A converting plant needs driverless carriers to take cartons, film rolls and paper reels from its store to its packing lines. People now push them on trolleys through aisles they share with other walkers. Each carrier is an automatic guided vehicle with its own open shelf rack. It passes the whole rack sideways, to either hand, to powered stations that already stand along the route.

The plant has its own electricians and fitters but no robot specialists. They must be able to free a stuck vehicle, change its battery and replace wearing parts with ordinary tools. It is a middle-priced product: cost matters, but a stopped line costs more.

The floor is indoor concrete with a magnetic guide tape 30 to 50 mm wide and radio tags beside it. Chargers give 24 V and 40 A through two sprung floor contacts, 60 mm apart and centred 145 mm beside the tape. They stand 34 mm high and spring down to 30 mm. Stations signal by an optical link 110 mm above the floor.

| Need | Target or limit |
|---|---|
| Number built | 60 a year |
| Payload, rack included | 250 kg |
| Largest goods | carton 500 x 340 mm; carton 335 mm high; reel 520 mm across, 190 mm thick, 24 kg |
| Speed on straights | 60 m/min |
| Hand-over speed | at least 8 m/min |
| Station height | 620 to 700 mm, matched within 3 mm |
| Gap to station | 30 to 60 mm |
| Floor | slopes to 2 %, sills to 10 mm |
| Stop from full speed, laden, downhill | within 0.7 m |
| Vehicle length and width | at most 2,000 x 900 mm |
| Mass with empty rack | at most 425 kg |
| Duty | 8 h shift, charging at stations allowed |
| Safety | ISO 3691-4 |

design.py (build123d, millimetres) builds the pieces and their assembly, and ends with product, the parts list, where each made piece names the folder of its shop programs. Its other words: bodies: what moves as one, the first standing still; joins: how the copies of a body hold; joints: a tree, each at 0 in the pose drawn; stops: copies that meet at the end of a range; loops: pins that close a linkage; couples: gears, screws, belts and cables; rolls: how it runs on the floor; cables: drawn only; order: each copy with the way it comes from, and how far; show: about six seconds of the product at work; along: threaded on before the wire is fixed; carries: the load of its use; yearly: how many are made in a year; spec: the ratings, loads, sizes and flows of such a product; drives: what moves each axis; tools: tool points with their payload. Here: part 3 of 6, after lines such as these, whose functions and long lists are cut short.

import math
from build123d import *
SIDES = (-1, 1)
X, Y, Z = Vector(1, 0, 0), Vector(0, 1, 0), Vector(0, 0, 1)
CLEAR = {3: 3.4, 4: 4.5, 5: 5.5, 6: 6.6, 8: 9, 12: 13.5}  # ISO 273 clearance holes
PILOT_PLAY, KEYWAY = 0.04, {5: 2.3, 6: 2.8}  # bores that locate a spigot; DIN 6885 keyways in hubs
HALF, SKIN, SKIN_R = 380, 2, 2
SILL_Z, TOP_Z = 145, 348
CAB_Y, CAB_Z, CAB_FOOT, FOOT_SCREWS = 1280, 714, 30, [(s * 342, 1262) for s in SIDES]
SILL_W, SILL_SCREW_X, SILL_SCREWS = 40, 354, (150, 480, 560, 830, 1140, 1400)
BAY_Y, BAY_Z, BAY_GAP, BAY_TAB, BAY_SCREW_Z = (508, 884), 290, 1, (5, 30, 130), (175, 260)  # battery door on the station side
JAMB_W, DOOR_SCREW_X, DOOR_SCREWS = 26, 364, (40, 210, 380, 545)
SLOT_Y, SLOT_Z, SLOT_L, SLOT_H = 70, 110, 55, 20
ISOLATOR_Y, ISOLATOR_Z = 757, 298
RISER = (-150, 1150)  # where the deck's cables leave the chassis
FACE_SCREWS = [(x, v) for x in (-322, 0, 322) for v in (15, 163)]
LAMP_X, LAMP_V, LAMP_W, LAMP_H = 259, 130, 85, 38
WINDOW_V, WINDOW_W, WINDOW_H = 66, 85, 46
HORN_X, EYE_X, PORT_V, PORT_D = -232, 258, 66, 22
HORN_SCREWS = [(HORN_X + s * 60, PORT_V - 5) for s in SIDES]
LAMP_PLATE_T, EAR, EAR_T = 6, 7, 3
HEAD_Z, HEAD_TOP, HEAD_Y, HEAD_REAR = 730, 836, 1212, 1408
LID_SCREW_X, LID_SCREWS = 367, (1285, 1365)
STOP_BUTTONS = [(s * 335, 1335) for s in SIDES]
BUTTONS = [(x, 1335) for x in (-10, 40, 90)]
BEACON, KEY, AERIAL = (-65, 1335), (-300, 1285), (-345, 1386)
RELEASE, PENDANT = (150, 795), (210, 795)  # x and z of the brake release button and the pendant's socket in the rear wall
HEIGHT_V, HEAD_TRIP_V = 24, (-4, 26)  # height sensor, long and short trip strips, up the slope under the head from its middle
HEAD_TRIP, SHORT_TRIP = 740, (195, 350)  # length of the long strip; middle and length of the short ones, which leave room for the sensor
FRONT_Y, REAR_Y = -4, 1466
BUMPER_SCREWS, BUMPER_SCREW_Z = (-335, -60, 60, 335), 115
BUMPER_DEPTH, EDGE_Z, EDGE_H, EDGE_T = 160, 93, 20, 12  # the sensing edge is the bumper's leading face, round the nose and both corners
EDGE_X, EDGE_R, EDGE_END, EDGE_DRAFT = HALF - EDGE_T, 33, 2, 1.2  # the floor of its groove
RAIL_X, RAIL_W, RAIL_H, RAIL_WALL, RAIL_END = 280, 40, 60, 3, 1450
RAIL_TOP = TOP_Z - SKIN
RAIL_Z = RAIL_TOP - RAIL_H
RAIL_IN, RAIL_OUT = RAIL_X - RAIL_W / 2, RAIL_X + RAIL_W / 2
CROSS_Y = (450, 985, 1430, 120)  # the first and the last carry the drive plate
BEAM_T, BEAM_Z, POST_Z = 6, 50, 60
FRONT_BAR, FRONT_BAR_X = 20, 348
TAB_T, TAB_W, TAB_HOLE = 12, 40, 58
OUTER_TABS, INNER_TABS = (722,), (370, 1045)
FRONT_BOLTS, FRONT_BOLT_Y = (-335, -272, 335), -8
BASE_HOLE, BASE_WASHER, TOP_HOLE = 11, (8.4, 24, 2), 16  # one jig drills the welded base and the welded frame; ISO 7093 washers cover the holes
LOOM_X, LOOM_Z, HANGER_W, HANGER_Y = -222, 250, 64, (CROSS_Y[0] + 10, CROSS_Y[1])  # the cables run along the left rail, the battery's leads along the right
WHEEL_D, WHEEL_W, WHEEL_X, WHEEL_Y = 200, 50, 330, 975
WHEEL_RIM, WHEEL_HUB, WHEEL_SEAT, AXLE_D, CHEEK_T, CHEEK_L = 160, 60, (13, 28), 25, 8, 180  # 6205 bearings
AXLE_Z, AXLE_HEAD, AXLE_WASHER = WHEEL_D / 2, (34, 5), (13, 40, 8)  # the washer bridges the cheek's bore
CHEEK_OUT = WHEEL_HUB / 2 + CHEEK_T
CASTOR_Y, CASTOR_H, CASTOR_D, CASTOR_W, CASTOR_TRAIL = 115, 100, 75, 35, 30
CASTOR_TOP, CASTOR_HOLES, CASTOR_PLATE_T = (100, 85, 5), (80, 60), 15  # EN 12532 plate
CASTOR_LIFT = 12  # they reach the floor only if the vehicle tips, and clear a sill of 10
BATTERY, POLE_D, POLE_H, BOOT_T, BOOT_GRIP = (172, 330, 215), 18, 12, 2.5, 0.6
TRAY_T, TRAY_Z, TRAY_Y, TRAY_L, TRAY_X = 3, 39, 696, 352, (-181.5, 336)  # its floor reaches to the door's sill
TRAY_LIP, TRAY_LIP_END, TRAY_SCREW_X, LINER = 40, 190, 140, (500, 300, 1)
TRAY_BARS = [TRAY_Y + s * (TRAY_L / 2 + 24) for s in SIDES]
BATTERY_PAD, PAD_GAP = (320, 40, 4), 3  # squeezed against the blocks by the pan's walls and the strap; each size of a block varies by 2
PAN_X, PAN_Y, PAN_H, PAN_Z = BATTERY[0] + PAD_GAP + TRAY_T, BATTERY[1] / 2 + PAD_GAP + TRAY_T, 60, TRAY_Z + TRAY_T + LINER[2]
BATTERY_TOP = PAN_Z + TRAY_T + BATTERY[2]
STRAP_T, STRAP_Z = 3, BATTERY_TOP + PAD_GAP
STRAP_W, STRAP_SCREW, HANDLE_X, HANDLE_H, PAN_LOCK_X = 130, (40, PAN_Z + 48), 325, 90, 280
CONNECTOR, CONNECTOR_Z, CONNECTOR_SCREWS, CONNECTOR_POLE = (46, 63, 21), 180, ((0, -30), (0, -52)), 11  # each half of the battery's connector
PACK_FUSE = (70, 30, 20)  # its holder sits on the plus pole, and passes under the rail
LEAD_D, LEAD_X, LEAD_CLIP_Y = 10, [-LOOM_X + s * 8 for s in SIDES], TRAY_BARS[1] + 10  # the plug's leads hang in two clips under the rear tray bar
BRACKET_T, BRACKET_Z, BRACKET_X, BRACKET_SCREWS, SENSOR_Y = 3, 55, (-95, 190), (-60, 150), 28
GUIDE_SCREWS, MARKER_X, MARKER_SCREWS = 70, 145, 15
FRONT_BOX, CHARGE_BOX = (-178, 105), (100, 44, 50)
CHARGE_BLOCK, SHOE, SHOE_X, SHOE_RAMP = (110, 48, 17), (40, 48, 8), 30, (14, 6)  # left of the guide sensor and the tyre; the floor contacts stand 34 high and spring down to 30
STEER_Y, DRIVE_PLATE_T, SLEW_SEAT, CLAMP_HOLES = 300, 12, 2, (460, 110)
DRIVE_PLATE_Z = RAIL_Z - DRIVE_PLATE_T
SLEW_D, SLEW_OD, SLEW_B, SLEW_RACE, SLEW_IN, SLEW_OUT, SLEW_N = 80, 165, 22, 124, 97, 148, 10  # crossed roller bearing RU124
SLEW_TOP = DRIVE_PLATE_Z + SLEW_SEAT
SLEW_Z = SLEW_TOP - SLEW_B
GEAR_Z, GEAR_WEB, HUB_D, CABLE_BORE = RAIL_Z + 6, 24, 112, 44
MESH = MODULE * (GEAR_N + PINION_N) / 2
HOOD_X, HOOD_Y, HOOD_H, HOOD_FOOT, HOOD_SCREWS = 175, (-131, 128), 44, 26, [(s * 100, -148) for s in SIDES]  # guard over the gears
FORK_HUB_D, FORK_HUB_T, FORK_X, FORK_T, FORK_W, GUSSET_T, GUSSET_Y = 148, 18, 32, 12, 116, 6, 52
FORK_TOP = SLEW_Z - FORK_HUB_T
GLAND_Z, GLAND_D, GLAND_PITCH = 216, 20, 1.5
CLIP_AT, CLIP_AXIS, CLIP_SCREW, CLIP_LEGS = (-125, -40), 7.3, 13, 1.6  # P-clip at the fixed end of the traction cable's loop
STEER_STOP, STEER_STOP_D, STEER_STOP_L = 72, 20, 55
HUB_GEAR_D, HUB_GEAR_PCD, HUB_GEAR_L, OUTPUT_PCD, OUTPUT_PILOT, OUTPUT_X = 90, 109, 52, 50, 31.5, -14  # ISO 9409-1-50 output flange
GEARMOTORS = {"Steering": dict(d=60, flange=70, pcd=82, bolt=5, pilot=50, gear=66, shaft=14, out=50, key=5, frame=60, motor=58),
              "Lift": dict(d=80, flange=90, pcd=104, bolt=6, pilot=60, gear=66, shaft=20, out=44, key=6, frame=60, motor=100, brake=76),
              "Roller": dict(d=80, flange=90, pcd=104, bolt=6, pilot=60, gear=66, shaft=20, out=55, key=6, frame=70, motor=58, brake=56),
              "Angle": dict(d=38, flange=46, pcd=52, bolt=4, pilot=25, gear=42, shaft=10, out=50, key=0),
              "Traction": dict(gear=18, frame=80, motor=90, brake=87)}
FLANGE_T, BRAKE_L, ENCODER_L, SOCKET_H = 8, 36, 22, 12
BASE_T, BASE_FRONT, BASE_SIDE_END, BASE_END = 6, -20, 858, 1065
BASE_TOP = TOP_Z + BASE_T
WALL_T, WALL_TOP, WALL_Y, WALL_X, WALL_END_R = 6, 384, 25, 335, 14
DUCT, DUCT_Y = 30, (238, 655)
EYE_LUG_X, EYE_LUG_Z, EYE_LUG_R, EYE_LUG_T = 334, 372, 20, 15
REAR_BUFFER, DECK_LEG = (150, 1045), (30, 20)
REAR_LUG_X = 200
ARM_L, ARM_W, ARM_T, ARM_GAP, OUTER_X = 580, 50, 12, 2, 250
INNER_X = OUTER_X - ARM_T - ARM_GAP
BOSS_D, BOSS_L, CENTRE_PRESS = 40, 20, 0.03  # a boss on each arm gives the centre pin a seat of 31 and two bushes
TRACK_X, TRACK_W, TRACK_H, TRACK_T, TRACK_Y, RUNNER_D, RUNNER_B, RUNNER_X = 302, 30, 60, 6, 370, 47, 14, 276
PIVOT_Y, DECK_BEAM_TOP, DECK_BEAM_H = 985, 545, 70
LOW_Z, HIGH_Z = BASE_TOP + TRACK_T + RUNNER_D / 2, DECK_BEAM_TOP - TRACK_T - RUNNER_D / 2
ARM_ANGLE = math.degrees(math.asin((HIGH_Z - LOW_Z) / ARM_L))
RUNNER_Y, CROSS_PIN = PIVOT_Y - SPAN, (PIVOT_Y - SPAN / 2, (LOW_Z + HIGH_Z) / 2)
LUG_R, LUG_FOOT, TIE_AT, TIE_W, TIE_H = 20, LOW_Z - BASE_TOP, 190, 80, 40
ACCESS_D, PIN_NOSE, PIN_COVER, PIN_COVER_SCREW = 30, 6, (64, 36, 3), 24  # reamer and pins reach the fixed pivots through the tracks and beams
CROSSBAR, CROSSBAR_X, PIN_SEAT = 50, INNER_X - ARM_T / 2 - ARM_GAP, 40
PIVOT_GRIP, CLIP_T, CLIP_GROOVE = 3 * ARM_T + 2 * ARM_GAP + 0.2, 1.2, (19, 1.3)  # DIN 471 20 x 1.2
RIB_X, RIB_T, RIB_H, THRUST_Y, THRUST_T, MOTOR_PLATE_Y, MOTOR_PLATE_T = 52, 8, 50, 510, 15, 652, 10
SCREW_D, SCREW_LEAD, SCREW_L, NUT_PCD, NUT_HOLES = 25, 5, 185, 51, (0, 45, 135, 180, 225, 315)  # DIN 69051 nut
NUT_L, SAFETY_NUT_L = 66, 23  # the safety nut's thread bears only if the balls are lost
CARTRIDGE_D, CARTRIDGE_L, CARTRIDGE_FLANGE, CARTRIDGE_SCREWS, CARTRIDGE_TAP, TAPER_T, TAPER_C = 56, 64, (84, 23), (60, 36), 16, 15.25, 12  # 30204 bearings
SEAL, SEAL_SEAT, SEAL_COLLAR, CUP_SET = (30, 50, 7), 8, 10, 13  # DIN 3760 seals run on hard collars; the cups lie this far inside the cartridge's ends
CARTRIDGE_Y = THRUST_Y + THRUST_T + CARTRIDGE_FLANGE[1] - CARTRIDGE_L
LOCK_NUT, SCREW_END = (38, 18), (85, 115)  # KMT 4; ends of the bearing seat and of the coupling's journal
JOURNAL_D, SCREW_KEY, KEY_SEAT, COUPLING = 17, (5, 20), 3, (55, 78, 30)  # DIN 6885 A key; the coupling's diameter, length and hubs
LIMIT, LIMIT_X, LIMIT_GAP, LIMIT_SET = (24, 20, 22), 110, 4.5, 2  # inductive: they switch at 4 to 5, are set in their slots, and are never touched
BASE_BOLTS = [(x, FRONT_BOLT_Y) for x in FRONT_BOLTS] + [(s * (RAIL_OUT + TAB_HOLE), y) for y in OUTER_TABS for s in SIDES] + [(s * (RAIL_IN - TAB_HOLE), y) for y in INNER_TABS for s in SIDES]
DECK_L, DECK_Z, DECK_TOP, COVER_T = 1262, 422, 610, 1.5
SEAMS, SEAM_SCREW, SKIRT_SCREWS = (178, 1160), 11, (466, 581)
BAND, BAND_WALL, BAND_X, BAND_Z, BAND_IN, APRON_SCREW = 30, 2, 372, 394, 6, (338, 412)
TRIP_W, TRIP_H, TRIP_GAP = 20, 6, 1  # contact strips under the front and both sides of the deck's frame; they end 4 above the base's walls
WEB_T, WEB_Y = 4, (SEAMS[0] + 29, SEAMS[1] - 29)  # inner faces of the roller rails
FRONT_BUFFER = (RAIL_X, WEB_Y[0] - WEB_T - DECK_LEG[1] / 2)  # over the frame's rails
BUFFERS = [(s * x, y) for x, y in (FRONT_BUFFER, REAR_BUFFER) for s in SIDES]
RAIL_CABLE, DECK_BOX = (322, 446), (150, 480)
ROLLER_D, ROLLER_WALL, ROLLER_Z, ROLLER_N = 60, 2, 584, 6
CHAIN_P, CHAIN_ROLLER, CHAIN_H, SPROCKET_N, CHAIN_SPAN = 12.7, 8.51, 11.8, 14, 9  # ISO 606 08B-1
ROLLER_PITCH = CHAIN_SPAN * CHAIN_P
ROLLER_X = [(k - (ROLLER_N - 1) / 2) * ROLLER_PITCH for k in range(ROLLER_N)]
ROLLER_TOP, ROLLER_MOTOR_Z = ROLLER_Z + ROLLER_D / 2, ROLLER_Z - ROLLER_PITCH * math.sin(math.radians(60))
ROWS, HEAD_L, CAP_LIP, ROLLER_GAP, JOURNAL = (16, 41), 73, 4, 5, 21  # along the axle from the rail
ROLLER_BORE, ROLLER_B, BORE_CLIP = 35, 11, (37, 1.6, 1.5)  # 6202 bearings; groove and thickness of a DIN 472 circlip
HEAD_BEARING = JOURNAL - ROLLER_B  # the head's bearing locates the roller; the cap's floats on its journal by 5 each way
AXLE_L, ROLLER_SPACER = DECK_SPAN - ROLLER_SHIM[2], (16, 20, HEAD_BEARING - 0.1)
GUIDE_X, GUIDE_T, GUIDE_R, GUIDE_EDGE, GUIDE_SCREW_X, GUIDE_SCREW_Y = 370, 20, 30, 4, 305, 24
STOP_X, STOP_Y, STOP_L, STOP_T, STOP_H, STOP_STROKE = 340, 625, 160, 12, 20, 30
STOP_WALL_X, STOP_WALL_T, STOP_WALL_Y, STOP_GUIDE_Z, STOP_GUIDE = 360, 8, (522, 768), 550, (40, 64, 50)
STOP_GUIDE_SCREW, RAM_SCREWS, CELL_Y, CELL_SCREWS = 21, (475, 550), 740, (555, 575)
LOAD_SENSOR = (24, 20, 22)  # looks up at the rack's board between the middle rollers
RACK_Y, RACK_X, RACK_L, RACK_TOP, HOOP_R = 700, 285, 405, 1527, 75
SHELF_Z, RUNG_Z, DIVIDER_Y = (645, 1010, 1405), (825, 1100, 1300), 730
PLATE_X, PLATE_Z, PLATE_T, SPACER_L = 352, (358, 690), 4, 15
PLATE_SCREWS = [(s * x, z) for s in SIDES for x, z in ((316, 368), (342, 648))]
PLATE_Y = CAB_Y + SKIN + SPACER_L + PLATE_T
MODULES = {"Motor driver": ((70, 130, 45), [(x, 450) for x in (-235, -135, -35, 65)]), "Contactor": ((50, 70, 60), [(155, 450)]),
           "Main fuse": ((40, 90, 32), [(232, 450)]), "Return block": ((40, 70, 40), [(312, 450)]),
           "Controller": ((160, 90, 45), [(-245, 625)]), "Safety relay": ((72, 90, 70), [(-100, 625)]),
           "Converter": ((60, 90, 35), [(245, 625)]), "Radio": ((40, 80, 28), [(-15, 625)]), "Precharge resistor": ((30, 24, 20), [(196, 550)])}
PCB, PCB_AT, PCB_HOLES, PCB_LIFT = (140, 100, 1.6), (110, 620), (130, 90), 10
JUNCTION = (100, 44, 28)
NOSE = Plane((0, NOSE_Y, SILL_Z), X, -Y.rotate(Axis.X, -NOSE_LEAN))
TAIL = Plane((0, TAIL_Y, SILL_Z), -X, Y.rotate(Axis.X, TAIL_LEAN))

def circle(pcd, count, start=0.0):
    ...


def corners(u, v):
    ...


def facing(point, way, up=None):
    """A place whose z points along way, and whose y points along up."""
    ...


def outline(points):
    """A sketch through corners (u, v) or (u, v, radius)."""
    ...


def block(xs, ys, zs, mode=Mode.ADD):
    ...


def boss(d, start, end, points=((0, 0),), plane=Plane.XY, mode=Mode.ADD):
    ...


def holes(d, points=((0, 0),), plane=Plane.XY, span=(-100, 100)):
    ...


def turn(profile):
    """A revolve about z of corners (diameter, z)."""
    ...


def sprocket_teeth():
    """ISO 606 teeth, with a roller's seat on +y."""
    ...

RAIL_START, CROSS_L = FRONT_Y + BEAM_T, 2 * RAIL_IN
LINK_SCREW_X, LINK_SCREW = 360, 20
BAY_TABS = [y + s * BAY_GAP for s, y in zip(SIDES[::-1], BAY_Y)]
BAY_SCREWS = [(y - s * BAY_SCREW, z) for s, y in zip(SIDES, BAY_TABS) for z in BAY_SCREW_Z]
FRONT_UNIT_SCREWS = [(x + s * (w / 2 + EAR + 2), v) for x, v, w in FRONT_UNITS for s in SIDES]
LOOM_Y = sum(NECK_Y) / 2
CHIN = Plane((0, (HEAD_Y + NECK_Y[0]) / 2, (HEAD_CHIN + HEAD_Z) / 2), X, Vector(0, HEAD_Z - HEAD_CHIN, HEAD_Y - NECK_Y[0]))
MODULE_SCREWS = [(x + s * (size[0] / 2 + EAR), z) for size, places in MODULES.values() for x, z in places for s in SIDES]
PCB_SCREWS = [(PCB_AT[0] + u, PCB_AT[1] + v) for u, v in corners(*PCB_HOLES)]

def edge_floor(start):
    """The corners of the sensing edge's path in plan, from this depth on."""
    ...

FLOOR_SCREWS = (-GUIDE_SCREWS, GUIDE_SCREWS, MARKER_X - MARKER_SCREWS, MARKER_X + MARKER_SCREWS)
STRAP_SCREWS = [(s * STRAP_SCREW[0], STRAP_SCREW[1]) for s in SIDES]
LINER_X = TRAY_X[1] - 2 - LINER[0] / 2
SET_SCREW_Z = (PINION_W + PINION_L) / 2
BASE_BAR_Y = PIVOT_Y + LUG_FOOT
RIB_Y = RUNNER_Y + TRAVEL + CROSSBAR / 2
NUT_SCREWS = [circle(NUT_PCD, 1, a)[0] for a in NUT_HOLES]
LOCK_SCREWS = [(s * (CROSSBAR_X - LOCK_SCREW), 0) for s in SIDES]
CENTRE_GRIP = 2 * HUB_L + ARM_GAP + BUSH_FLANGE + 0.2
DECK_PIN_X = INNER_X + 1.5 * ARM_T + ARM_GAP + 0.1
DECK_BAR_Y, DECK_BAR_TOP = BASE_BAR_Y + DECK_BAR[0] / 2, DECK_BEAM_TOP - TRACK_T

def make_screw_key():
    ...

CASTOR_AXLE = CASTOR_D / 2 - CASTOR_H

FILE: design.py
def make_slew_outer_ring():
    with BuildPart() as part:
        turn([(SLEW_RACE + 10, 0), (SLEW_OD, 0), (SLEW_OD, SLEW_B), (SLEW_RACE + 10, SLEW_B), (SLEW_RACE + 0.1, SLEW_B - 4), (SLEW_RACE + 0.1, 4)])
        holes(CLEAR[5], circle(SLEW_OUT, SLEW_N))
        holes(9.5, circle(SLEW_OUT, SLEW_N), span=(0, 5.4))
    return part.part


def make_slew_inner_ring():
    with BuildPart() as part:
        turn([(SLEW_D, 0), (SLEW_RACE - 10, 0), (SLEW_RACE, 4), (SLEW_RACE, SLEW_B - 4), (SLEW_RACE - 10, SLEW_B), (SLEW_D, SLEW_B)])
        holes(CLEAR[5], circle(SLEW_IN, SLEW_N))
    return part.part


def make_gearbox(name):
    """z = 0 is the flange's face; the shaft points to +z."""
    unit = GEARMOTORS[name]
    with BuildPart() as part:
        with BuildSketch():
            RectangleRounded(unit["flange"], unit["flange"], 5)
        extrude(amount=-FLANGE_T)
        turn([(0, -unit["gear"]), (unit["d"], -unit["gear"]), (unit["d"], 0), (unit["pilot"], 0), (unit["pilot"], 2.5), (unit["pilot"] - 1, 3), (0, 3)])
        holes(unit["shaft"] + 0.06, span=(-25, 3))
        holes(CLEAR[unit["bolt"]], circle(unit["pcd"], 4, 45), span=(-FLANGE_T, 0))
    return part.part


def make_gearbox_shaft(name):
    unit = GEARMOTORS[name]
    d, end = unit["shaft"], unit["out"]
    with BuildPart() as part:
        turn([(0, -24.9), (d, -24.9), (d, end - 0.6), (d - 1.2, end), (0, end)])
        if unit["key"]:
            block((0, d / 2 + 2), (-unit["key"] / 2, unit["key"] / 2), (max(end - 32, 17), end - 2))
    return part.part


def socket_at(name):
    """The motor's socket: one plug carries power, brake and encoder."""
    unit = GEARMOTORS[name]
    return Vector(0, unit["frame"] / 2 + SOCKET_H, 14 - unit["gear"] - unit["motor"])


def make_motor(name):
    unit = GEARMOTORS[name]
    with BuildPart() as part:
        with BuildSketch(Plane.XY.offset(-unit["gear"])) as section:
            Rectangle(unit["frame"], unit["frame"])
            chamfer(section.vertices(), unit["frame"] / 6)
        extrude(amount=-unit["motor"])
        boss(20, -socket_at(name).Y, 0, [(0, socket_at(name).Z)], Plane.XZ)
    return part.part


def make_brake(name):
    unit = GEARMOTORS[name]
    start, d = -unit["gear"] - unit["motor"], unit["brake"]
    with BuildPart() as part:
        turn([(0, start), (d, start), (d, start - 6), (d - 6, start - 6), (d - 6, start - 11), (d, start - 11), (d, start - BRAKE_L), (0, start - BRAKE_L)])
    return part.part


def make_encoder(name, braked=True):
    unit = GEARMOTORS[name]
    start = -unit["gear"] - unit["motor"] - BRAKE_L * braked
    with BuildPart() as part:
        turn([(0, start), (50, start), (50, start - ENCODER_L, 3), (0, start - ENCODER_L)])
    return part.part


OUTPUT_FACE = FORK_X + FORK_T - OUTPUT_X


def make_hub_gearbox():
    """A planetary wheel gear; its own taper bearings and lip seal carry the wheel."""
    with BuildPart() as part:
        turn([(0, -GEARMOTORS["Traction"]["gear"]), (88, -GEARMOTORS["Traction"]["gear"]), (88, -FLANGE_T), (120, -FLANGE_T), (120, 0), (HUB_GEAR_D, 0), (HUB_GEAR_D, HUB_GEAR_L - 1),
              (HUB_GEAR_D - 2, HUB_GEAR_L), (63.1, HUB_GEAR_L), (63.1, 20), (0, 20)])
        holes(CLEAR[5], circle(HUB_GEAR_PCD, 8, 22.5), span=(-FLANGE_T, 0))
    return part.part


def make_hub_output():
    with BuildPart() as part:
        turn([(0, 20.1), (63, 20.1), (63, OUTPUT_FACE), (OUTPUT_PILOT, OUTPUT_FACE), (OUTPUT_PILOT, OUTPUT_FACE + 4), (OUTPUT_PILOT - 2, OUTPUT_FACE + 5), (0, OUTPUT_FACE + 5)])
        holes(6, circle(OUTPUT_PCD, 6), span=(OUTPUT_FACE - 14, OUTPUT_FACE))
    return part.part


KEY_AT = facing((0, JOURNAL_D / 2 - KEY_SEAT, -sum(SCREW_END) / 2), Y)


def make_ball_screw():
    """z = 0 is the shoulder at the bearings; the thread lies above."""
    seat, end = SCREW_END
    key = KEY_AT * make_screw_key()
    with BuildPart() as part:
        turn([(0, -end), (JOURNAL_D - 1, -end), (JOURNAL_D, 0.5 - end), (JOURNAL_D, -seat), (20, -seat), (20, 0), (SCREW_D, 0), (SCREW_D, SCREW_L - 1), (SCREW_D - 2, SCREW_L), (0, SCREW_L)])
        add(key, mode=Mode.SUBTRACT)
    return part.part


def make_ball_nut():
    with BuildPart() as part:
        boss(62, 0, 10)
        block((-31, 31), (-24, 24), (0, 10), Mode.INTERSECT)
        boss(40, 10, NUT_L)
        boss(38, NUT_L, NUT_L + SAFETY_NUT_L)
        holes(SCREW_D)
        holes(CLEAR[6], NUT_SCREWS, span=(0, 10))
    return part.part


def make_taper_cup():
    with BuildPart() as part:
        turn([(35.1, 0), (47, 0), (47, TAPER_C), (42.1, TAPER_C)])
    return part.part


def make_taper_cone():
    with BuildPart() as part:
        turn([(20, 1.25), (35.7, 1.25), (42, TAPER_C), (32, TAPER_T - 1), (32, TAPER_T), (20, TAPER_T)])
    return part.part


def make_lock_nut():
    d, long = LOCK_NUT
    with BuildPart() as part:
        turn([(20, 0), (32, 0), (32, 4), (d, 4), (d, long), (20, long)])
        with PolarLocations(d / 2, 4):
            Box(4, 5, 2 * long, mode=Mode.SUBTRACT)
    return part.part


def make_coupling():
    """Both hubs are clamped and keyed."""
    unit, (d, long, hub), key = GEARMOTORS["Lift"], COUPLING, SCREW_KEY[0]
    with BuildPart() as part:
        turn([(JOURNAL_D, 0), (d, 0), (d, hub), (d - 5, hub), (d - 5, long - hub), (d, long - hub), (d, long), (unit["shaft"], long), (unit["shaft"], long / 2), (JOURNAL_D, long / 2)])
        block((-key / 2, key / 2), (0, -JOURNAL_D / 2 - KEYWAY[key]), (0, hub), Mode.SUBTRACT)
        block((0, unit["shaft"] / 2 + KEYWAY[unit["key"]]), (-unit["key"] / 2, unit["key"] / 2), (long - hub, long), Mode.SUBTRACT)
    return part.part


def sprocket_rows():
    for z in ROWS:
        extrude(Plane.XY.offset(z) * sprocket_teeth(), 3.5, both=True)


def make_roller_head():
    """z = 0 is the roller rail's inner face."""
    spigot = ROLLER_D - 2 * ROLLER_WALL - 0.2
    with BuildPart() as part:
        turn([(0, ROLLER_GAP), (43, ROLLER_GAP), (43, HEAD_L - 5), (ROLLER_D, HEAD_L - 5), (ROLLER_D, HEAD_L), (spigot, HEAD_L), (spigot, HEAD_L + 10), (0, HEAD_L + 10)])
        sprocket_rows()
        holes(30)
        holes(ROLLER_BORE, span=(0, JOURNAL))
        holes(BORE_CLIP[0], span=(HEAD_BEARING - BORE_CLIP[1], HEAD_BEARING))
    return part.part


SPROCKET_SCREW_Z = sum(ROWS) / 2


def make_drive_sprocket():
    unit = GEARMOTORS["Roller"]
    with BuildPart() as part:
        boss(43, 8, 50)
        sprocket_rows()
        holes(unit["shaft"])
        block((0, unit["shaft"] / 2 + KEYWAY[unit["key"]]), (-unit["key"] / 2, unit["key"] / 2), (0, 60), Mode.SUBTRACT)
        holes(6, [(0, SPROCKET_SCREW_Z)], Plane.XZ, (0, 30))
    return part.part


def make_chain(lead=0.0):
    """A loop round two sprockets, at the origin and on +x; lead: pitches by which its first pin has left the top of the first."""
    radius, wrap, links = CHAIN_P / 2 / math.sin(math.pi / SPROCKET_N), SPROCKET_N / 2, 2 * CHAIN_SPAN + SPROCKET_N

    def pin(s):
        back, s = divmod((s + lead) % links, CHAIN_SPAN + wrap)
        p = Vector(s * CHAIN_P, radius) if s < CHAIN_SPAN else Vector(ROLLER_PITCH, 0) + Vector(0, radius).rotate(Axis.Z, -(s - CHAIN_SPAN) * 360 / SPROCKET_N)
        return Vector(ROLLER_PITCH, 0) - p if back else p

    pins = [pin(s) for s in range(links)]
    places = [Location((p + q) / 2, (0, 0, math.degrees(math.atan2(q.Y - p.Y, q.X - p.X)))) for p, q in zip(pins, pins[1:] + pins[:1])]
    with BuildPart() as part:
        for first, (inside, thick) in enumerate(((3.9, 1.75), (5.65, 1.55))):
            for z in (inside, -inside - thick):
                with BuildSketch(Plane.XY.offset(z)):
                    with Locations(*places[first::2]):
                        SlotCenterToCenter(CHAIN_P, CHAIN_H - first)
                extrude(amount=thick)
        boss(CHAIN_ROLLER, -3.9, 3.9, [(p.X, p.Y) for p in pins])
    return part.part


RAM_TOP, RAM_L = STOP_GUIDE_Z + STOP_GUIDE[2] / 2, 115


def make_stop_actuator():
    """The rod leaves at the origin."""
    with BuildPart() as part:
        with BuildSketch():
            RectangleRounded(STOP_GUIDE[0], 34, 5)
        extrude(amount=-RAM_L)
        holes(10.1, span=(-35 - STOP_STROKE, 0))
        holes(4, [(0, z - RAM_TOP) for z in RAM_SCREWS], Plane.YZ, (10, STOP_GUIDE[0] / 2))
    return part.part


def make_stop_rod():
    top = ROLLER_TOP - RAM_TOP
    with BuildPart() as part:
        turn([(0, -35), (10, -35), (10, top), (5, top), (5, top - 14), (0, top - 14)])
    return part.part


# ---------------------------------------------------------------- bought electrics

POLES = (-BATTERY[1] / 2 + 35, BATTERY[1] / 2 - 35)


def make_battery():
    with BuildPart() as part:
        with BuildSketch():
            RectangleRounded(*BATTERY[:2], 8)
        extrude(amount=BATTERY[2])
        chamfer(part.edges().group_by(Axis.Z)[0], 3)
        block((-15, 15), (-80, 80), (BATTERY[2] - 3, BATTERY[2]), Mode.SUBTRACT)
        boss(POLE_D, BATTERY[2], BATTERY[2] + POLE_H, [(0, y) for y in POLES])
    return part.part


LUG_Z = 6.5  # the leads lie flat on the blocks


def make_terminal_boot():
    """Covers a pole and its lug; the lead leaves along +x."""
    with BuildPart() as part:
        turn([(0, 0), (POLE_D + 8, 0), (POLE_D + 8, POLE_H + BOOT_T, 2), (0, POLE_H + BOOT_T)])
        boss(12, 0, 35, [(0, LUG_Z)], Plane.YZ)
        holes(9, [(0, LUG_Z)], Plane.YZ, (0, 35))
        holes(POLE_D - BOOT_GRIP, span=(0, POLE_H))
    return part.part


def make_pack_fuse():
    """Clamps on the plus pole and covers it; the lead leaves along +x."""
    long, wide, high = PACK_FUSE
    with BuildPart() as part:
        with BuildSketch():
            with Locations(((long - wide) / 2, 0)):
                RectangleRounded(long, wide, 6)
        extrude(amount=high)
        holes(POLE_D, span=(0, POLE_H))
    return part.part


def connector_tongue(mode):
    """The plug's nose with its latch; the halves meet on y = 0."""
    wide, _, high = CONNECTOR
    block((4 - wide / 2, wide / 2 - 4), (-22, 0), (3, high - 3), mode)
    block((-6, 6), (-18, -14), (3, high - 2.5), mode)


def make_battery_socket():
    wide, long, high = CONNECTOR
    with BuildPart() as part:
        block((-wide / 2, wide / 2), (-long, 0), (0, high))
        connector_tongue(Mode.SUBTRACT)
        holes(CLEAR[4], CONNECTOR_SCREWS)
    return part.part


def make_battery_plug():
    wide, long, high = CONNECTOR
    with BuildPart() as part:
        block((-wide / 2, wide / 2), (0, long), (0.5, high))
        connector_tongue(Mode.ADD)
    return part.part


def ears(width):
    block((-width / 2 - 2 * EAR, width / 2 + 2 * EAR), (-8, 8), (0, EAR_T))
    holes(CLEAR[4], [(s * (width / 2 + EAR), 0) for s in SIDES])


def make_module(size, sockets=True):
    """A cased unit with a screw ear on each side and a socket strip on its upper and lower face."""
    w, h, deep = size
    with BuildPart() as part:
        with BuildSketch():
            RectangleRounded(w, h, 3)
        extrude(amount=deep)
        ears(w)
        if sockets:
            block((4 - w / 2, w / 2 - 4), (-h / 2 - 5, h / 2 + 5), (deep - 18, deep - 4))
    return part.part


def make_limit_switch():
    body = make_module(LIMIT, False)
    with BuildPart() as part:
        add(body)
        with BuildSketch():
            with Locations(*[(s * (LIMIT[0] / 2 + EAR), 0) for s in SIDES]):
                SlotCenterToCenter(2 * LIMIT_SET, CLEAR[4], rotation=90)
        extrude(amount=EAR_T, mode=Mode.SUBTRACT)
    return part.part


def make_load_sensor():
    body = make_module(LOAD_SENSOR, False)
    with BuildPart() as part:
        add(body)
        boss(12, LOAD_SENSOR[2], LOAD_SENSOR[2] + 2)
    return part.part


def make_front_unit(w, h, deep, lens):
    """Stands behind the lamp plate; its lens ("square" for w by h, or a diameter) looks through the front panel."""
    with BuildPart() as part:
        block((-w / 2 - 2, w / 2 + 2), (-h / 2 - 2, h / 2 + 2), (0, deep))
        ears(w + 4)
        with BuildSketch():
            RectangleRounded(w, h, 2) if lens == "square" else Circle(lens / 2)
        extrude(amount=-LAMP_PLATE_T - SKIN + 0.5)
    return part.part


def make_horn():
    with BuildPart() as part:
        with BuildSketch():
            SlotCenterToCenter(HORN_SCREWS[1][0] - HORN_SCREWS[0][0], 16)
        extrude(amount=7)
        boss(66, 0, 24, [(0, PORT_V - HORN_SCREWS[0][1])])
        holes(4, [(x - HORN_X, 0) for x, _ in HORN_SCREWS])
    return part.part


def make_hung_unit(w, deep, high, screw):
    """Hangs under a flange by two M4 screws."""
    with BuildPart() as part:
        with BuildSketch():
            RectangleRounded(w, deep, 3)
        extrude(amount=-high)
        holes(4, [(s * screw, 0) for s in SIDES], span=(-10, 0))
    return part.part


def make_docking_link():
    reach = HALF - LINK_SCREW_X
    with BuildPart() as part:
        block((-32, 32), (-8, reach - 5), (-48, 0))
        with BuildSketch(Plane.XZ.offset(5 - reach)):
            with Locations((0, SLOT_Z - SILL_Z + SKIN)):
                SlotOverall(SLOT_L + 4, SLOT_H + 4)
        extrude(amount=-2.5)
        holes(4, [(s * LINK_SCREW, 0) for s in SIDES], span=(-10, 0))
    return part.part


def make_charging_shoe(side):
    """Its ramps meet the floor contact along the way of travel."""
    (wide, long, high), (run, rise), top = SHOE, SHOE_RAMP, -CHARGE_BLOCK[2]
    half = [(long / 2, top), (long / 2, top - high + rise), (long / 2 - run, top - high)]
    with BuildPart() as part:
        extrude(Plane.YZ.offset(side * SHOE_X) * outline([*half, *[(-y, z) for y, z in half[::-1]]]), wide / 2, both=True)
    return part.part


TRIP_Y = BAND_IN + BAND / 2
TRIP_FRONT, TRIP_SIDE = 2 * BAND_X - BAND + TRIP_W, DECK_L - 2 * TRIP_Y - TRIP_GAP


def make_trip_strip(length):
    """Stuck under a tube of the deck's frame or under the cabinet's head, on z = 0."""
    with BuildPart() as part:
        extrude(Plane.YZ * outline([(-TRIP_W / 2, 0), (-TRIP_W / 2, -TRIP_H, 2), (TRIP_W / 2, -TRIP_H, 2), (TRIP_W / 2, 0)]), length / 2, both=True)
    return part.part


def make_photocell():
    with BuildPart() as part:
        block((0, 18), (-10, 10), (-12, 40))
        boss(12, 40, 42, [(9, 0)])
        holes(4, [(0, z - CELL_SCREWS[0]) for z in CELL_SCREWS], Plane.YZ, (0, 10))
    return part.part


def make_sensing_edge():
    """As it lies in the bumper's groove; y = 0 is its middle."""
    with BuildPart() as part:
        with BuildLine(Plane.XZ) as path:
            FilletPolyline(*edge_floor(EDGE_END), radius=EDGE_R)
        section = Plane(path.line @ 0, -Y, path.line % 0)
        sweep(section * outline([(-EDGE_H / 2, 0), (EDGE_H / 2, 0), (EDGE_H / 2, EDGE_T, 6), (-EDGE_H / 2, EDGE_T, 6)]), path.line)
    return part.part


PANEL_DEPTH = 45


def make_panel_body(collar, high):
    """A 22 mm panel device: collar, thread and contact block."""
    with BuildPart() as part:
        turn([(0, -PANEL_DEPTH), (20, -PANEL_DEPTH), (20, -14), (22, -14), (22, 0), (collar, 0), (collar, high - 1), (collar - 2, high), (0, high)])
    return part.part


def make_beacon():
    body, lens = make_panel_body(29, 5), make_panel_cap(27, 5, 11)
    with BuildPart() as part:
        add([body, lens])
    return part.part


def make_pendant_socket():
    body, cap = make_panel_body(28, 4), make_panel_cap(26, 4, 12)
    with BuildPart() as part:
        add([body, cap])
    return part.part


ISOLATOR_STUDS, ISOLATOR_DEPTH = [(s * 12, 0) for s in SIDES], 38


def make_isolator():
    """Its body lies behind the panel, with two M8 studs; a round nut on its neck holds it."""
    handle = make_key(4)
    with BuildPart() as part:
        turn([(0, -ISOLATOR_DEPTH), (44, -ISOLATOR_DEPTH), (44, -SKIN), (22, -SKIN), (22, 4), (0, 4)])
        boss(8, -ISOLATOR_DEPTH - 16, -ISOLATOR_DEPTH, ISOLATOR_STUDS)
        add(handle)
    return part.part


def make_isolator_nut():
    with BuildPart() as part:
        turn([(22, 0), (42, 0), (42, 3), (40, 4), (22, 4)])
    return part.part


def make_panel_cap(d, start, high):
    with BuildPart() as part:
        turn([(0, start), (d, start), (d, start + high, min(high - 0.5, d / 4)), (0, start + high)])
    return part.part


def make_key(start):
    with BuildPart() as part:
        boss(18, start, start + 2)
        block((-1.5, 1.5), (-11, 11), (start + 2, start + 8))
    return part.part


def make_aerial():
    with BuildPart() as part:
        with BuildSketch():
            RectangleRounded(56, 30, 6)
        extrude(amount=26, taper=4)
        boss(22, -14, 0)
    return part.part


def make_carton(size):
    with BuildPart() as part:
        Box(*size, align=(Align.CENTER, Align.CENTER, Align.MIN))
        fillet(part.edges(), 4)
    return part.part


# ---------------------------------------------------------------- where each copy stands; of a pair, the one at -x comes first

def at(x=0.0, y=0.0, z=0.0, turned=0):
    return Location((x, y, z), (0, 0, turned))


def on(place, points, z=0.0, flip=False):
    """Places on a face of another place, pointing out of it or into it."""
    return [place * Location((u, v, z), (0, 180 * flip, 0)) for u, v in points]


def pair(x, y, z, way=1):
    """Two places on an axis across the vehicle, pointing outward (1) or inward (-1)."""
    return [facing((s * x, y, z), s * way * X) for s in SIDES]


def handed(x, y, z):
    return [at(s * x, y, z, 90 - 90 * s) for s in SIDES]


def both(x, y, z):
    return [at(s * x, y, z) for s in SIDES]


def bolt_circle(name):
    return circle(GEARMOTORS[name]["pcd"], 4, 45)


BEAMS = [facing((0, FRONT_Y, 0), Y), facing((0, REAR_Y, 0), -Y)]
BUMPERS = [facing((0, FRONT_Y, 0), -Y), facing((0, REAR_Y, 0), Y)]
BRACKETS = [at(0, FRONT_Y + BEAM_T, BRACKET_Z), at(0, REAR_Y - BEAM_T, BRACKET_Z, 180)]
CASTOR_Z = CASTOR_H + CASTOR_LIFT
CASTORS, WHEELS = both(RAIL_X, CASTOR_Y, CASTOR_Z), pair(WHEEL_X, WHEEL_Y, AXLE_Z)
WHEEL_BEARINGS = [p for s in SIDES for p in pair(WHEEL_X + s * WHEEL_SEAT[0], WHEEL_Y, AXLE_Z, s)]
STEERING, ANGLE = at(-MESH, STEER_Y, DRIVE_PLATE_Z), at(MESH, STEER_Y, DRIVE_PLATE_Z)
TRACTION = facing((FORK_X + FORK_T, STEER_Y, AXLE_Z), -X)

LIFT, ROLLING = facing((0, MOTOR_PLATE_Y + MOTOR_PLATE_T, LOW_Z), -Y), facing((0, WEB_Y[0] - WEB_T, ROLLER_MOTOR_Z), Y)
PINIONS = [at(s * MESH, STEER_Y, GEAR_Z - 1) for s in SIDES]
CARTRIDGE, NUT = facing((0, CARTRIDGE_Y, LOW_Z), Y), facing((0, RUNNER_Y - CROSSBAR / 2, LOW_Z), -Y)
TAPERS = [facing((0, CARTRIDGE_Y + CUP_SET + TAPER_C, LOW_Z), -Y), facing((0, CARTRIDGE_Y + CARTRIDGE_L - CUP_SET - TAPER_C, LOW_Z), Y)]
SCREW_ENDS = [p * Pos(0, 0, TAPER_T + SEAL_COLLAR) for p in TAPERS]
LUG_STEP = ARM_T + ARM_GAP
RUNNERS = pair(RUNNER_X, RUNNER_Y, LOW_Z) + pair(RUNNER_X, RUNNER_Y, HIGH_Z)
PIVOTS, PIN_COVERS = pair(OUTER_X + LUG_STEP + ARM_T / 2 + 0.1, PIVOT_Y, LOW_Z, -1), pair(TRACK_X, PIVOT_Y, HIGH_Z)
CENTRES = pair(OUTER_X + ARM_T / 2 + BOSS_L, *CROSS_PIN, -1)
RAILS = [at(0, WEB_Y[0]), at(0, WEB_Y[1], 0, 180)]
ROLLERS = [facing((x, WEB_Y[0], ROLLER_Z), Y) for x in ROLLER_X]
ROLLER_BEARINGS = [p * Pos(0, 0, z) for z in (HEAD_BEARING, AXLE_L - ROLLER_GAP - ROLLER_B) for p in ROLLERS]
DRIVE_SPROCKET = facing((0, WEB_Y[0], ROLLER_MOTOR_Z), Y)
CHAINED = [(0, 0), (1, 1), (3, 0), (4, 1)]  # first roller of each loop, and its row of teeth
HOOPS = (RACK_Y - RACK_L, RACK_Y + RACK_L)
FEET = [(x, RACK_Y + y) for x, y in corners(2 * RACK_X, 2 * RACK_L)]
BEARER_Y = DIVIDER_Y - 50
INSIDE, PLATE = -SKIN - LAMP_PLATE_T, facing((0, PLATE_Y, 0), -Y)
LID, ISOLATOR = at(z=HEAD_TOP), facing((-HALF, ISOLATOR_Y, ISOLATOR_Z), -X)
LINKS = [at(s * LINK_SCREW_X, SLOT_Y, SILL_Z - SKIN, -90 * s) for s in SIDES]
BOXES = [facing((FRONT_BOX[0], FRONT_Y + BEAM_T, FRONT_BOX[1]), Y), facing((-DECK_BOX[0], WEB_Y[1] + WEB_T, DECK_BOX[1]), Y)]
CHARGE_RELAY = facing((-FRONT_BOX[0], REAR_Y - BEAM_T, FRONT_BOX[1]), -Y)
BATTERIES = both(BATTERY[0] / 2, TRAY_Y, PAN_Z + TRAY_T)
PAN_PADS = [facing(Vector(0, TRAY_Y, PAN_Z + PAN_H - BATTERY_PAD[1] / 2 - 5) + s * (half - TRAY_T) * way, -s * way) for way, half in ((Y, PAN_Y), (X, PAN_X)) for s in SIDES]
TERMINALS = [at(s * BATTERY[0] / 2, TRAY_Y + POLES[end], BATTERY_TOP, turned) for s, end, turned in ((-1, 0, -15), (1, 0, 0), (-1, 1, 0), (1, 1, 180))]
BATTERY_SOCKET = facing((PAN_X + STRAP_T, TRAY_Y, CONNECTOR_Z), X, Y)
CLIPS = [at(CLIP_AT[0], STEER_Y + CLIP_AT[1], RAIL_Z + HOOD_H), *[at(x, LEAD_CLIP_Y, RAIL_Z, 90 + 90 * s) * Rot(0, 180, 0) for s, x in zip(SIDES, LEAD_X)]]
COLLECTOR = BRACKETS[1] * Pos(MARKER_X, SENSOR_Y)
REAR_DEVICES = [facing((x, HEAD_REAR, z), Y) for x, z in (RELEASE, PENDANT)]
HEIGHT = CHIN.location * Pos(0, HEIGHT_V)
LOOKOUT = at(0, DECK_BAR_Y, DECK_BAR_TOP)
REAR_LUGS = [facing((s * REAR_LUG_X, CROSS_Y[2] + RAIL_W / 2 - 2 * RAIL_WALL - EYE_LUG_T, RAIL_Z - EYE_LUG_Z + BASE_TOP), Y, -Z) for s in SIDES]
DOOR = [(s * DOOR_SCREW_X, v) for s in SIDES for v in DOOR_SCREWS]
SILLS = [(s * SILL_SCREW_X, y) for s in SIDES for y in SILL_SCREWS]
HANGERS = [facing((LOOM_X, y, LOOM_Z), Y) for y in HANGER_Y] + [facing((-LOOM_X, HANGER_Y[1], LOOM_Z), Y)]
HOOD = at(0, STEER_Y, RAIL_Z)
APRON_NUTS = [facing((s * APRON_SCREW[0], BAND_IN, APRON_SCREW[1]), -Y) for s in SIDES]
GUIDE_HOLES = [(s * GUIDE_SCREW_X, -GUIDE_SCREW_Y) for s in SIDES]
SKIRT_HOLES = [(y + k * SEAM_SCREW, z) for y in SEAMS for k in SIDES for z in SKIRT_SCREWS]


def arm(x, way):
    return facing((x, *CROSS_PIN), X) * Rot(0, 0, way * ARM_ANGLE)


PLACES = {
    # frame and shell
    "Frame rail": both(RAIL_X, (RAIL_START + RAIL_END) / 2, RAIL_Z + RAIL_H / 2),
    "Cross member": [at(0, y, RAIL_Z + RAIL_H / 2) for y in CROSS_Y],
    "Frame post": [p for y in (RAIL_START + RAIL_W / 2, REAR_Y - BEAM_T - RAIL_W / 2) for p in both(RAIL_X, y, (POST_Z + RAIL_Z) / 2)],
    "Front bar": [at(0, FRONT_BOLT_Y, RAIL_TOP - FRONT_BAR / 2)],
    "Tray bar": [at(0, y, RAIL_Z + TAB_T / 2) for y in TRAY_BARS],
    "Frame tab": [p for y in OUTER_TABS for p in handed(RAIL_OUT, y, RAIL_TOP - TAB_T)] + [at(s * RAIL_IN, y, RAIL_TOP - TAB_T, 90 + 90 * s) for y in INNER_TABS for s in SIDES],
    "Drive plate": [at(0, STEER_Y, DRIVE_PLATE_Z)],
    "Steering stop": [at(-STEER_STOP, STEER_Y + s * STEER_STOP, DRIVE_PLATE_Z - STEER_STOP_L) for s in SIDES],
    "Wheel cheek": [p for s in SIDES for p in pair(WHEEL_X + s * (WHEEL_HUB + CHEEK_T) / 2, WHEEL_Y, AXLE_Z)],
    "Wheel bridge": handed(RAIL_OUT, WHEEL_Y, RAIL_Z),
    "Castor plate": CASTORS,
    "Bumper beam": BEAMS, "Cable hanger": HANGERS,
    "Left panel": [at(-HALF)], "Right panel": [at(HALF)], "Front panel": [NOSE.location],
    "Chassis top": [at(z=RAIL_TOP)], "Cabinet wall": [at(0, CAB_Y, TOP_Z)],
    "Wall foot nut": on(at(), FOOT_SCREWS, RAIL_TOP, True), "Wall foot screw": on(at(), FOOT_SCREWS, TOP_Z + SKIN),
    "Neck strip": [at(0, LOOM_Y, CAB_Z, a) for a in (0, 180)],
    "Head tray": [at()], "Head cheek": both(HALF - SKIN / 2, 0, 0), "Head tab": both(LID_SCREW_X, sum(LID_SCREWS) / 2, HEAD_TOP - SKIN - 2),
    "Door tab": [at(HALF - SKIN - BAY_TAB[0] / 2, y, sum(BAY_SCREW_Z) / 2, 90 + 90 * s) for s, y in zip(SIDES, BAY_TABS)],
    "Battery door": [at(HALF)], "Door screw": [facing((HALF, y, z), X) for y, z in BAY_SCREWS],
    "Panel nut": on(at(), SILLS, SILL_Z + SKIN) + on(TAIL.location, DOOR, -2 * SKIN, True),
    "Left strip": [at(-HALF)], "Right front strip": [at(HALF)], "Door strip": [at(HALF)], "Right rear strip": [at(HALF)], "Strip screw": on(at(), SILLS, SILL_Z - SKIN, True),
    "Rear cover": [TAIL.location], "Cover screw": on(TAIL.location, DOOR),
    "Control panel": [at()], "Panel screw": on(LID, [(s * LID_SCREW_X, y) for s in SIDES for y in LID_SCREWS]),
    "Bumper": BUMPERS, "Bumper carrier": BUMPERS, "Sensing edge": [p * Pos(0, EDGE_Z) for p in BUMPERS],
    "Bumper screw": [q for p in BEAMS for q in on(p, [(x, BUMPER_SCREW_Z) for x in BUMPER_SCREWS], BEAM_T)],
    # wheels
    "Wheel centre": WHEELS, "Wheel tyre": WHEELS, "Wheel inner ring": WHEEL_BEARINGS, "Wheel outer ring": WHEEL_BEARINGS,
    "Wheel axle": pair(WHEEL_X + CHEEK_OUT, WHEEL_Y, AXLE_Z), "Wheel sleeve": pair(WHEEL_X - WHEEL_SEAT[0], WHEEL_Y, AXLE_Z),
    "Wheel spacer": [p * Pos(0, 0, WHEEL_SEAT[1] - WHEEL_SEAT[0]) for p in WHEEL_BEARINGS],
    "Axle washer": pair(WHEEL_X - CHEEK_OUT, WHEEL_Y, AXLE_Z, -1), "Axle bolt": pair(WHEEL_X - CHEEK_OUT - AXLE_WASHER[2], WHEEL_Y, AXLE_Z, -1),
    "Castor head": CASTORS, "Castor fork": CASTORS, "Castor wheel": pair(RAIL_X, CASTOR_Y + CASTOR_TRAIL, CASTOR_Z + CASTOR_AXLE),
    "Castor screw": [q for p in CASTORS for q in on(p, corners(*CASTOR_HOLES), -CASTOR_TOP[2], True)],
    # steering and traction
    "Slewing outer ring": [at(0, STEER_Y, SLEW_Z)], "Slewing inner ring": [at(0, STEER_Y, SLEW_Z)],
    "Slewing screw": on(at(0, STEER_Y, SLEW_Z), circle(SLEW_OUT, SLEW_N), 5.4, True),
    "Steering gear": [at(0, STEER_Y, SLEW_TOP)], "Gear screw": on(at(0, STEER_Y, SLEW_TOP), circle(SLEW_IN, SLEW_N), GEAR_WEB),
    "Fork hub": [at(0, STEER_Y, SLEW_Z)], "Fork plate": [facing((FORK_X, STEER_Y, AXLE_Z), X)],
    "Fork gusset": [facing((FORK_X + FORK_T, STEER_Y + s * GUSSET_Y, FORK_TOP), -Y) for s in SIDES],
    "Steering gearbox": [STEERING], "Steering motor": [STEERING], "Steering encoder": [STEERING], "Steering shaft": [STEERING],
    "Steering screw": on(STEERING, bolt_circle("Steering"), -FLANGE_T, True),
    "Angle sensor": [ANGLE], "Angle sensor shaft": [ANGLE], "Angle sensor screw": on(ANGLE, bolt_circle("Angle"), -FLANGE_T, True),
    "Steering pinion": PINIONS[:1], "Sensor pinion": PINIONS[1:],
    "Pinion set screw": [p * facing((0, -GEARMOTORS[n]["shaft"] / 2 - 10, SET_SCREW_Z), -Y) for p, n in zip(PINIONS, ("Steering", "Angle"))],
    "Gear guard": [HOOD], "Gear guard screw": on(HOOD, HOOD_SCREWS, SKIN), "Guard grommet": on(HOOD, [(0, 0)], HOOD_H),
    "Cable clip": CLIPS, "Cable clip screw": [p * Pos(CLIP_SCREW, 0, CLIP_LEGS) for p in CLIPS], "Cable clip nut": on(CLIPS[0], [(CLIP_SCREW, 0)], -SKIN, True),
    "Cable gland": [facing((FORK_X + FORK_T, STEER_Y, GLAND_Z), X)],
    "Traction gearbox": [TRACTION], "Traction motor": [TRACTION], "Traction brake": [TRACTION], "Traction encoder": [TRACTION], "Traction output": [TRACTION],
    "Traction screw": on(TRACTION, circle(HUB_GEAR_PCD, 8, 22.5), -FLANGE_T, True),
    "Drive hub": [TRACTION * Pos(0, 0, OUTPUT_FACE)], "Drive tyre": [facing((0, STEER_Y, AXLE_Z), X)],
    "Hub screw": on(TRACTION, circle(OUTPUT_PCD, 6), OUTPUT_FACE + OUTPUT_X + WHEEL_W / 2),
    # battery, sensors and controls
    "Battery tray": [at(0, TRAY_Y, TRAY_Z)], "Tray liner": [at(LINER_X, TRAY_Y, TRAY_Z + TRAY_T)], "Battery pan": [at(0, TRAY_Y, PAN_Z)],
    "Battery pad": [*PAN_PADS, facing((0, TRAY_Y, STRAP_Z), -Z)],
    "Battery": BATTERIES, "Terminal boot": TERMINALS[:1] + TERMINALS[2:], "Pack fuse": TERMINALS[1:2],
    "Battery strap": [at(0, TRAY_Y)], "Thumb screw": [at(PAN_LOCK_X, TRAY_Y, PAN_Z + STRAP_T)],
    "Battery socket": [BATTERY_SOCKET], "Battery plug": [BATTERY_SOCKET], "Socket screw": on(BATTERY_SOCKET, CONNECTOR_SCREWS, CONNECTOR[2]),
    "Strap screw": [p for y, z in STRAP_SCREWS for p in pair(PAN_X + STRAP_T, TRAY_Y + y, z)],
    "Tray screw": on(at(), [(s * TRAY_SCREW_X, y) for s in SIDES for y in TRAY_BARS], RAIL_Z - TRAY_T, True),
    "Sensor bracket": BRACKETS, "Bracket screw": [p * facing((x, BRACKET_T, 25), Y) for p in BRACKETS for x in BRACKET_SCREWS],
    "Guide sensor": on(BRACKETS[0], [(0, SENSOR_Y)]), "Marker sensor": on(BRACKETS[0], [(MARKER_X, SENSOR_Y)]),
    "Charging block": [COLLECTOR], "Plus shoe": [COLLECTOR], "Minus shoe": [COLLECTOR],
    "Floor sensor screw": on(BRACKETS[0], [(x, SENSOR_Y) for x in FLOOR_SCREWS], BRACKET_T) + on(BRACKETS[1], [(x, SENSOR_Y) for x in FLOOR_SCREWS[2:]], BRACKET_T),
    "Junction box": BOXES, "Junction screw": [q for p in BOXES for q in on(p, [(s * (JUNCTION[0] / 2 + EAR), 0) for s in SIDES], EAR_T)],
    "Charge relay": [CHARGE_RELAY], "Charge relay screw": on(CHARGE_RELAY, [(s * (CHARGE_BOX[0] / 2 + EAR), 0) for s in SIDES], EAR_T),
    "Docking link": LINKS, "Link screw": [q for p in LINKS for q in on(p, [(s * LINK_SCREW, 0) for s in SIDES], SKIN)],
    "Lamp plate": [NOSE.offset(-SKIN).location], "Face screw": on(NOSE.location, FACE_SCREWS),
    "Amber lamp": on(NOSE.location, [(s * LAMP_X, LAMP_V) for s in SIDES], INSIDE, True),
    "Obstacle sensor": on(NOSE.location, [(0, WINDOW_V)], INSIDE, True), "Corner sensor": on(NOSE.location, [(EYE_X, PORT_V)], INSIDE, True),
    "Lamp screw": on(NOSE.location, FRONT_UNIT_SCREWS, INSIDE - EAR_T, True),
    "Horn": on(NOSE.location, [(HORN_X, HORN_SCREWS[0][1])], INSIDE, True), "Horn screw": on(NOSE.location, HORN_SCREWS),
    "Isolator": [ISOLATOR], "Isolator nut": [ISOLATOR], "Height sensor": [HEIGHT],
    "Head trip strip": on(CHIN.location, [(0, HEAD_TRIP_V[0])], 0, True), "Short trip strip": on(CHIN.location, [(s * SHORT_TRIP[0], HEAD_TRIP_V[1]) for s in SIDES], 0, True),
    "Stop button": on(LID, STOP_BUTTONS), "Stop button head": on(LID, STOP_BUTTONS), "Push button": on(LID, BUTTONS), "Push button cap": on(LID, BUTTONS),
    "Beacon": on(LID, [BEACON]), "Key switch": on(LID, [KEY]), "Switch key": on(LID, [KEY]), "Aerial": on(LID, [AERIAL]),
    "Release button": REAR_DEVICES[:1], "Release button cap": REAR_DEVICES[:1], "Pendant socket": REAR_DEVICES[1:],
    "Device nut": on(LID, [*STOP_BUTTONS, *BUTTONS, BEACON, KEY, AERIAL], -SKIN, True) + [q for p in (HEIGHT, *REAR_DEVICES) for q in on(p, [(0, 0)], -SKIN, True)],
    "Grommet": [at(*RISER, TOP_Z), at(0, LOOM_Y, CAB_Z), at(0, LOOM_Y, HEAD_Z + SKIN), *[p * Pos(0, 0, SKIN) for p in HANGERS]],
    "Electronics plate": [PLATE], "Plate spacer": on(PLATE, PLATE_SCREWS, PLATE_T),
    "Wall screw": on(PLATE, PLATE_SCREWS, PLATE_Y - CAB_Y), "Plate screw": on(PLATE, PLATE_SCREWS, 0, True),
    **{name: on(PLATE, places, 0, True) for name, (_, places) in MODULES.items()}, "Module screw": on(PLATE, MODULE_SCREWS, -EAR_T, True),
    "Board spacer": on(PLATE, PCB_SCREWS, 0, True), "Interface board": on(PLATE, [PCB_AT], -PCB_LIFT, True), "Board screw": on(PLATE, PCB_SCREWS, -PCB_LIFT - PCB[2], True),
    # lift
    "Lift base": [at(z=TOP_Z)], "Base washer": on(at(), BASE_BOLTS, BASE_TOP), "Base bolt": on(at(), BASE_BOLTS, BASE_TOP + BASE_WASHER[2]),
    "Base front wall": [facing((0, WALL_Y, BASE_TOP), Y)],
    "Base side wall": both(WALL_X + WALL_T / 2, (WALL_Y + WALL_T + BASE_SIDE_END - 6) / 2, (BASE_TOP + WALL_TOP) / 2),
    "Base gusset": [facing((0, WALL_Y, BASE_TOP), -X)],
    "Eye lug": [facing((s * EYE_LUG_X, WALL_Y, EYE_LUG_Z), -Y) for s in SIDES] + REAR_LUGS,
    "Lug screw": [facing((s * EYE_LUG_X, WALL_Y - EYE_LUG_T, EYE_LUG_Z), -Y) for s in SIDES],
    "Side tube": both(WALL_X + WALL_T + DUCT / 2, sum(DUCT_Y) / 2, BASE_TOP + DUCT / 2),
    "Lower track": [at(s * TRACK_X, (TRACK_Y + BASE_BAR_Y) / 2, BASE_TOP + TRACK_H / 2) * Rot(0, 90 + 90 * s, 0) for s in SIDES],
    "Base bar": [at(0, BASE_BAR_Y + TAB_T / 2, BASE_TOP + RIB_H / 2)], "Thrust rib": both(RIB_X + RIB_T / 2, (RIB_Y + BASE_BAR_Y) / 2, BASE_TOP + RIB_H / 2),
    "Thrust plate": [facing((0, THRUST_Y, LOW_Z), Y)], "Motor plate": [facing((0, MOTOR_PLATE_Y, LOW_Z), Y)],
    "Base lug": [facing((s * (OUTER_X + k * LUG_STEP), PIVOT_Y, LOW_Z), X) for k in SIDES for s in SIDES],
    "Deck lug": [facing((s * (INNER_X + k * LUG_STEP), PIVOT_Y, HIGH_Z), X, -Y) for k in SIDES for s in SIDES],
    "Deck buffer": on(at(), BUFFERS, BASE_TOP), "Deck leg": both(*FRONT_BUFFER, BAND_Z) + both(REAR_BUFFER[0], REAR_BUFFER[1] - 4, BAND_Z),
    "Scissor arm": [arm(s * OUTER_X, -1) for s in SIDES] + [arm(s * INNER_X, 1) for s in SIDES],
    "Arm boss": pair(OUTER_X + ARM_T / 2, *CROSS_PIN) + pair(INNER_X - ARM_T / 2, *CROSS_PIN, -1),
    "Outer tie": [arm(0, -1) * Pos(-TIE_AT, 0)], "Inner tie": [arm(0, 1) * Pos(TIE_AT, 0)],
    "Arm bush": pair(OUTER_X + ARM_T / 2, PIVOT_Y, LOW_Z) + pair(INNER_X - ARM_T / 2, RUNNER_Y, LOW_Z, -1) + pair(INNER_X + ARM_T / 2, *CROSS_PIN) + pair(INNER_X + ARM_T / 2, PIVOT_Y, HIGH_Z)
    + pair(INNER_X - ARM_T / 2 - BOSS_L, *CROSS_PIN, -1),
    "Pivot pin": PIVOTS, "Centre pin": CENTRES, "Runner pin": pair(OUTER_X + ARM_T / 2, RUNNER_Y, HIGH_Z), "Carriage pin": pair(CROSSBAR_X, RUNNER_Y, LOW_Z),
    "Deck pin": pair(DECK_PIN_X, PIVOT_Y, HIGH_Z, -1), "Pin cover": PIN_COVERS,
    "Pin cover screw": [q for p in PIN_COVERS for q in on(p, [(s * PIN_COVER_SCREW, 0) for s in SIDES], PIN_COVER[2])],
    "Carriage screw": on(at(0, RUNNER_Y, LOW_Z), LOCK_SCREWS, CROSSBAR / 2), "Runner": RUNNERS, "Runner inner ring": RUNNERS,
    "Circlip": [p * Pos(0, 0, grip + 0.05) for places, grip in ((PIVOTS, PIVOT_GRIP), (CENTRES, CENTRE_GRIP), (RUNNERS, RUNNER_B + 0.1)) for p in places],
    "Crossbar": [at(0, RUNNER_Y, LOW_Z)], "Ball nut": [NUT], "Ball nut screw": on(NUT, NUT_SCREWS, 10),
    "Ball screw": SCREW_ENDS[:1], "Screw key": [SCREW_ENDS[0] * KEY_AT],
    "Bearing cartridge": [CARTRIDGE], "Cartridge screw": on(CARTRIDGE, corners(*CARTRIDGE_SCREWS), THRUST_Y - CARTRIDGE_Y, True),
    "Thrust cup": TAPERS, "Thrust cone": TAPERS, "Lock nut": SCREW_ENDS[1:], "Coupling": [SCREW_ENDS[1] * Pos(0, 0, LOCK_NUT[1] + 3.5) * Rot(0, 0, 180)],
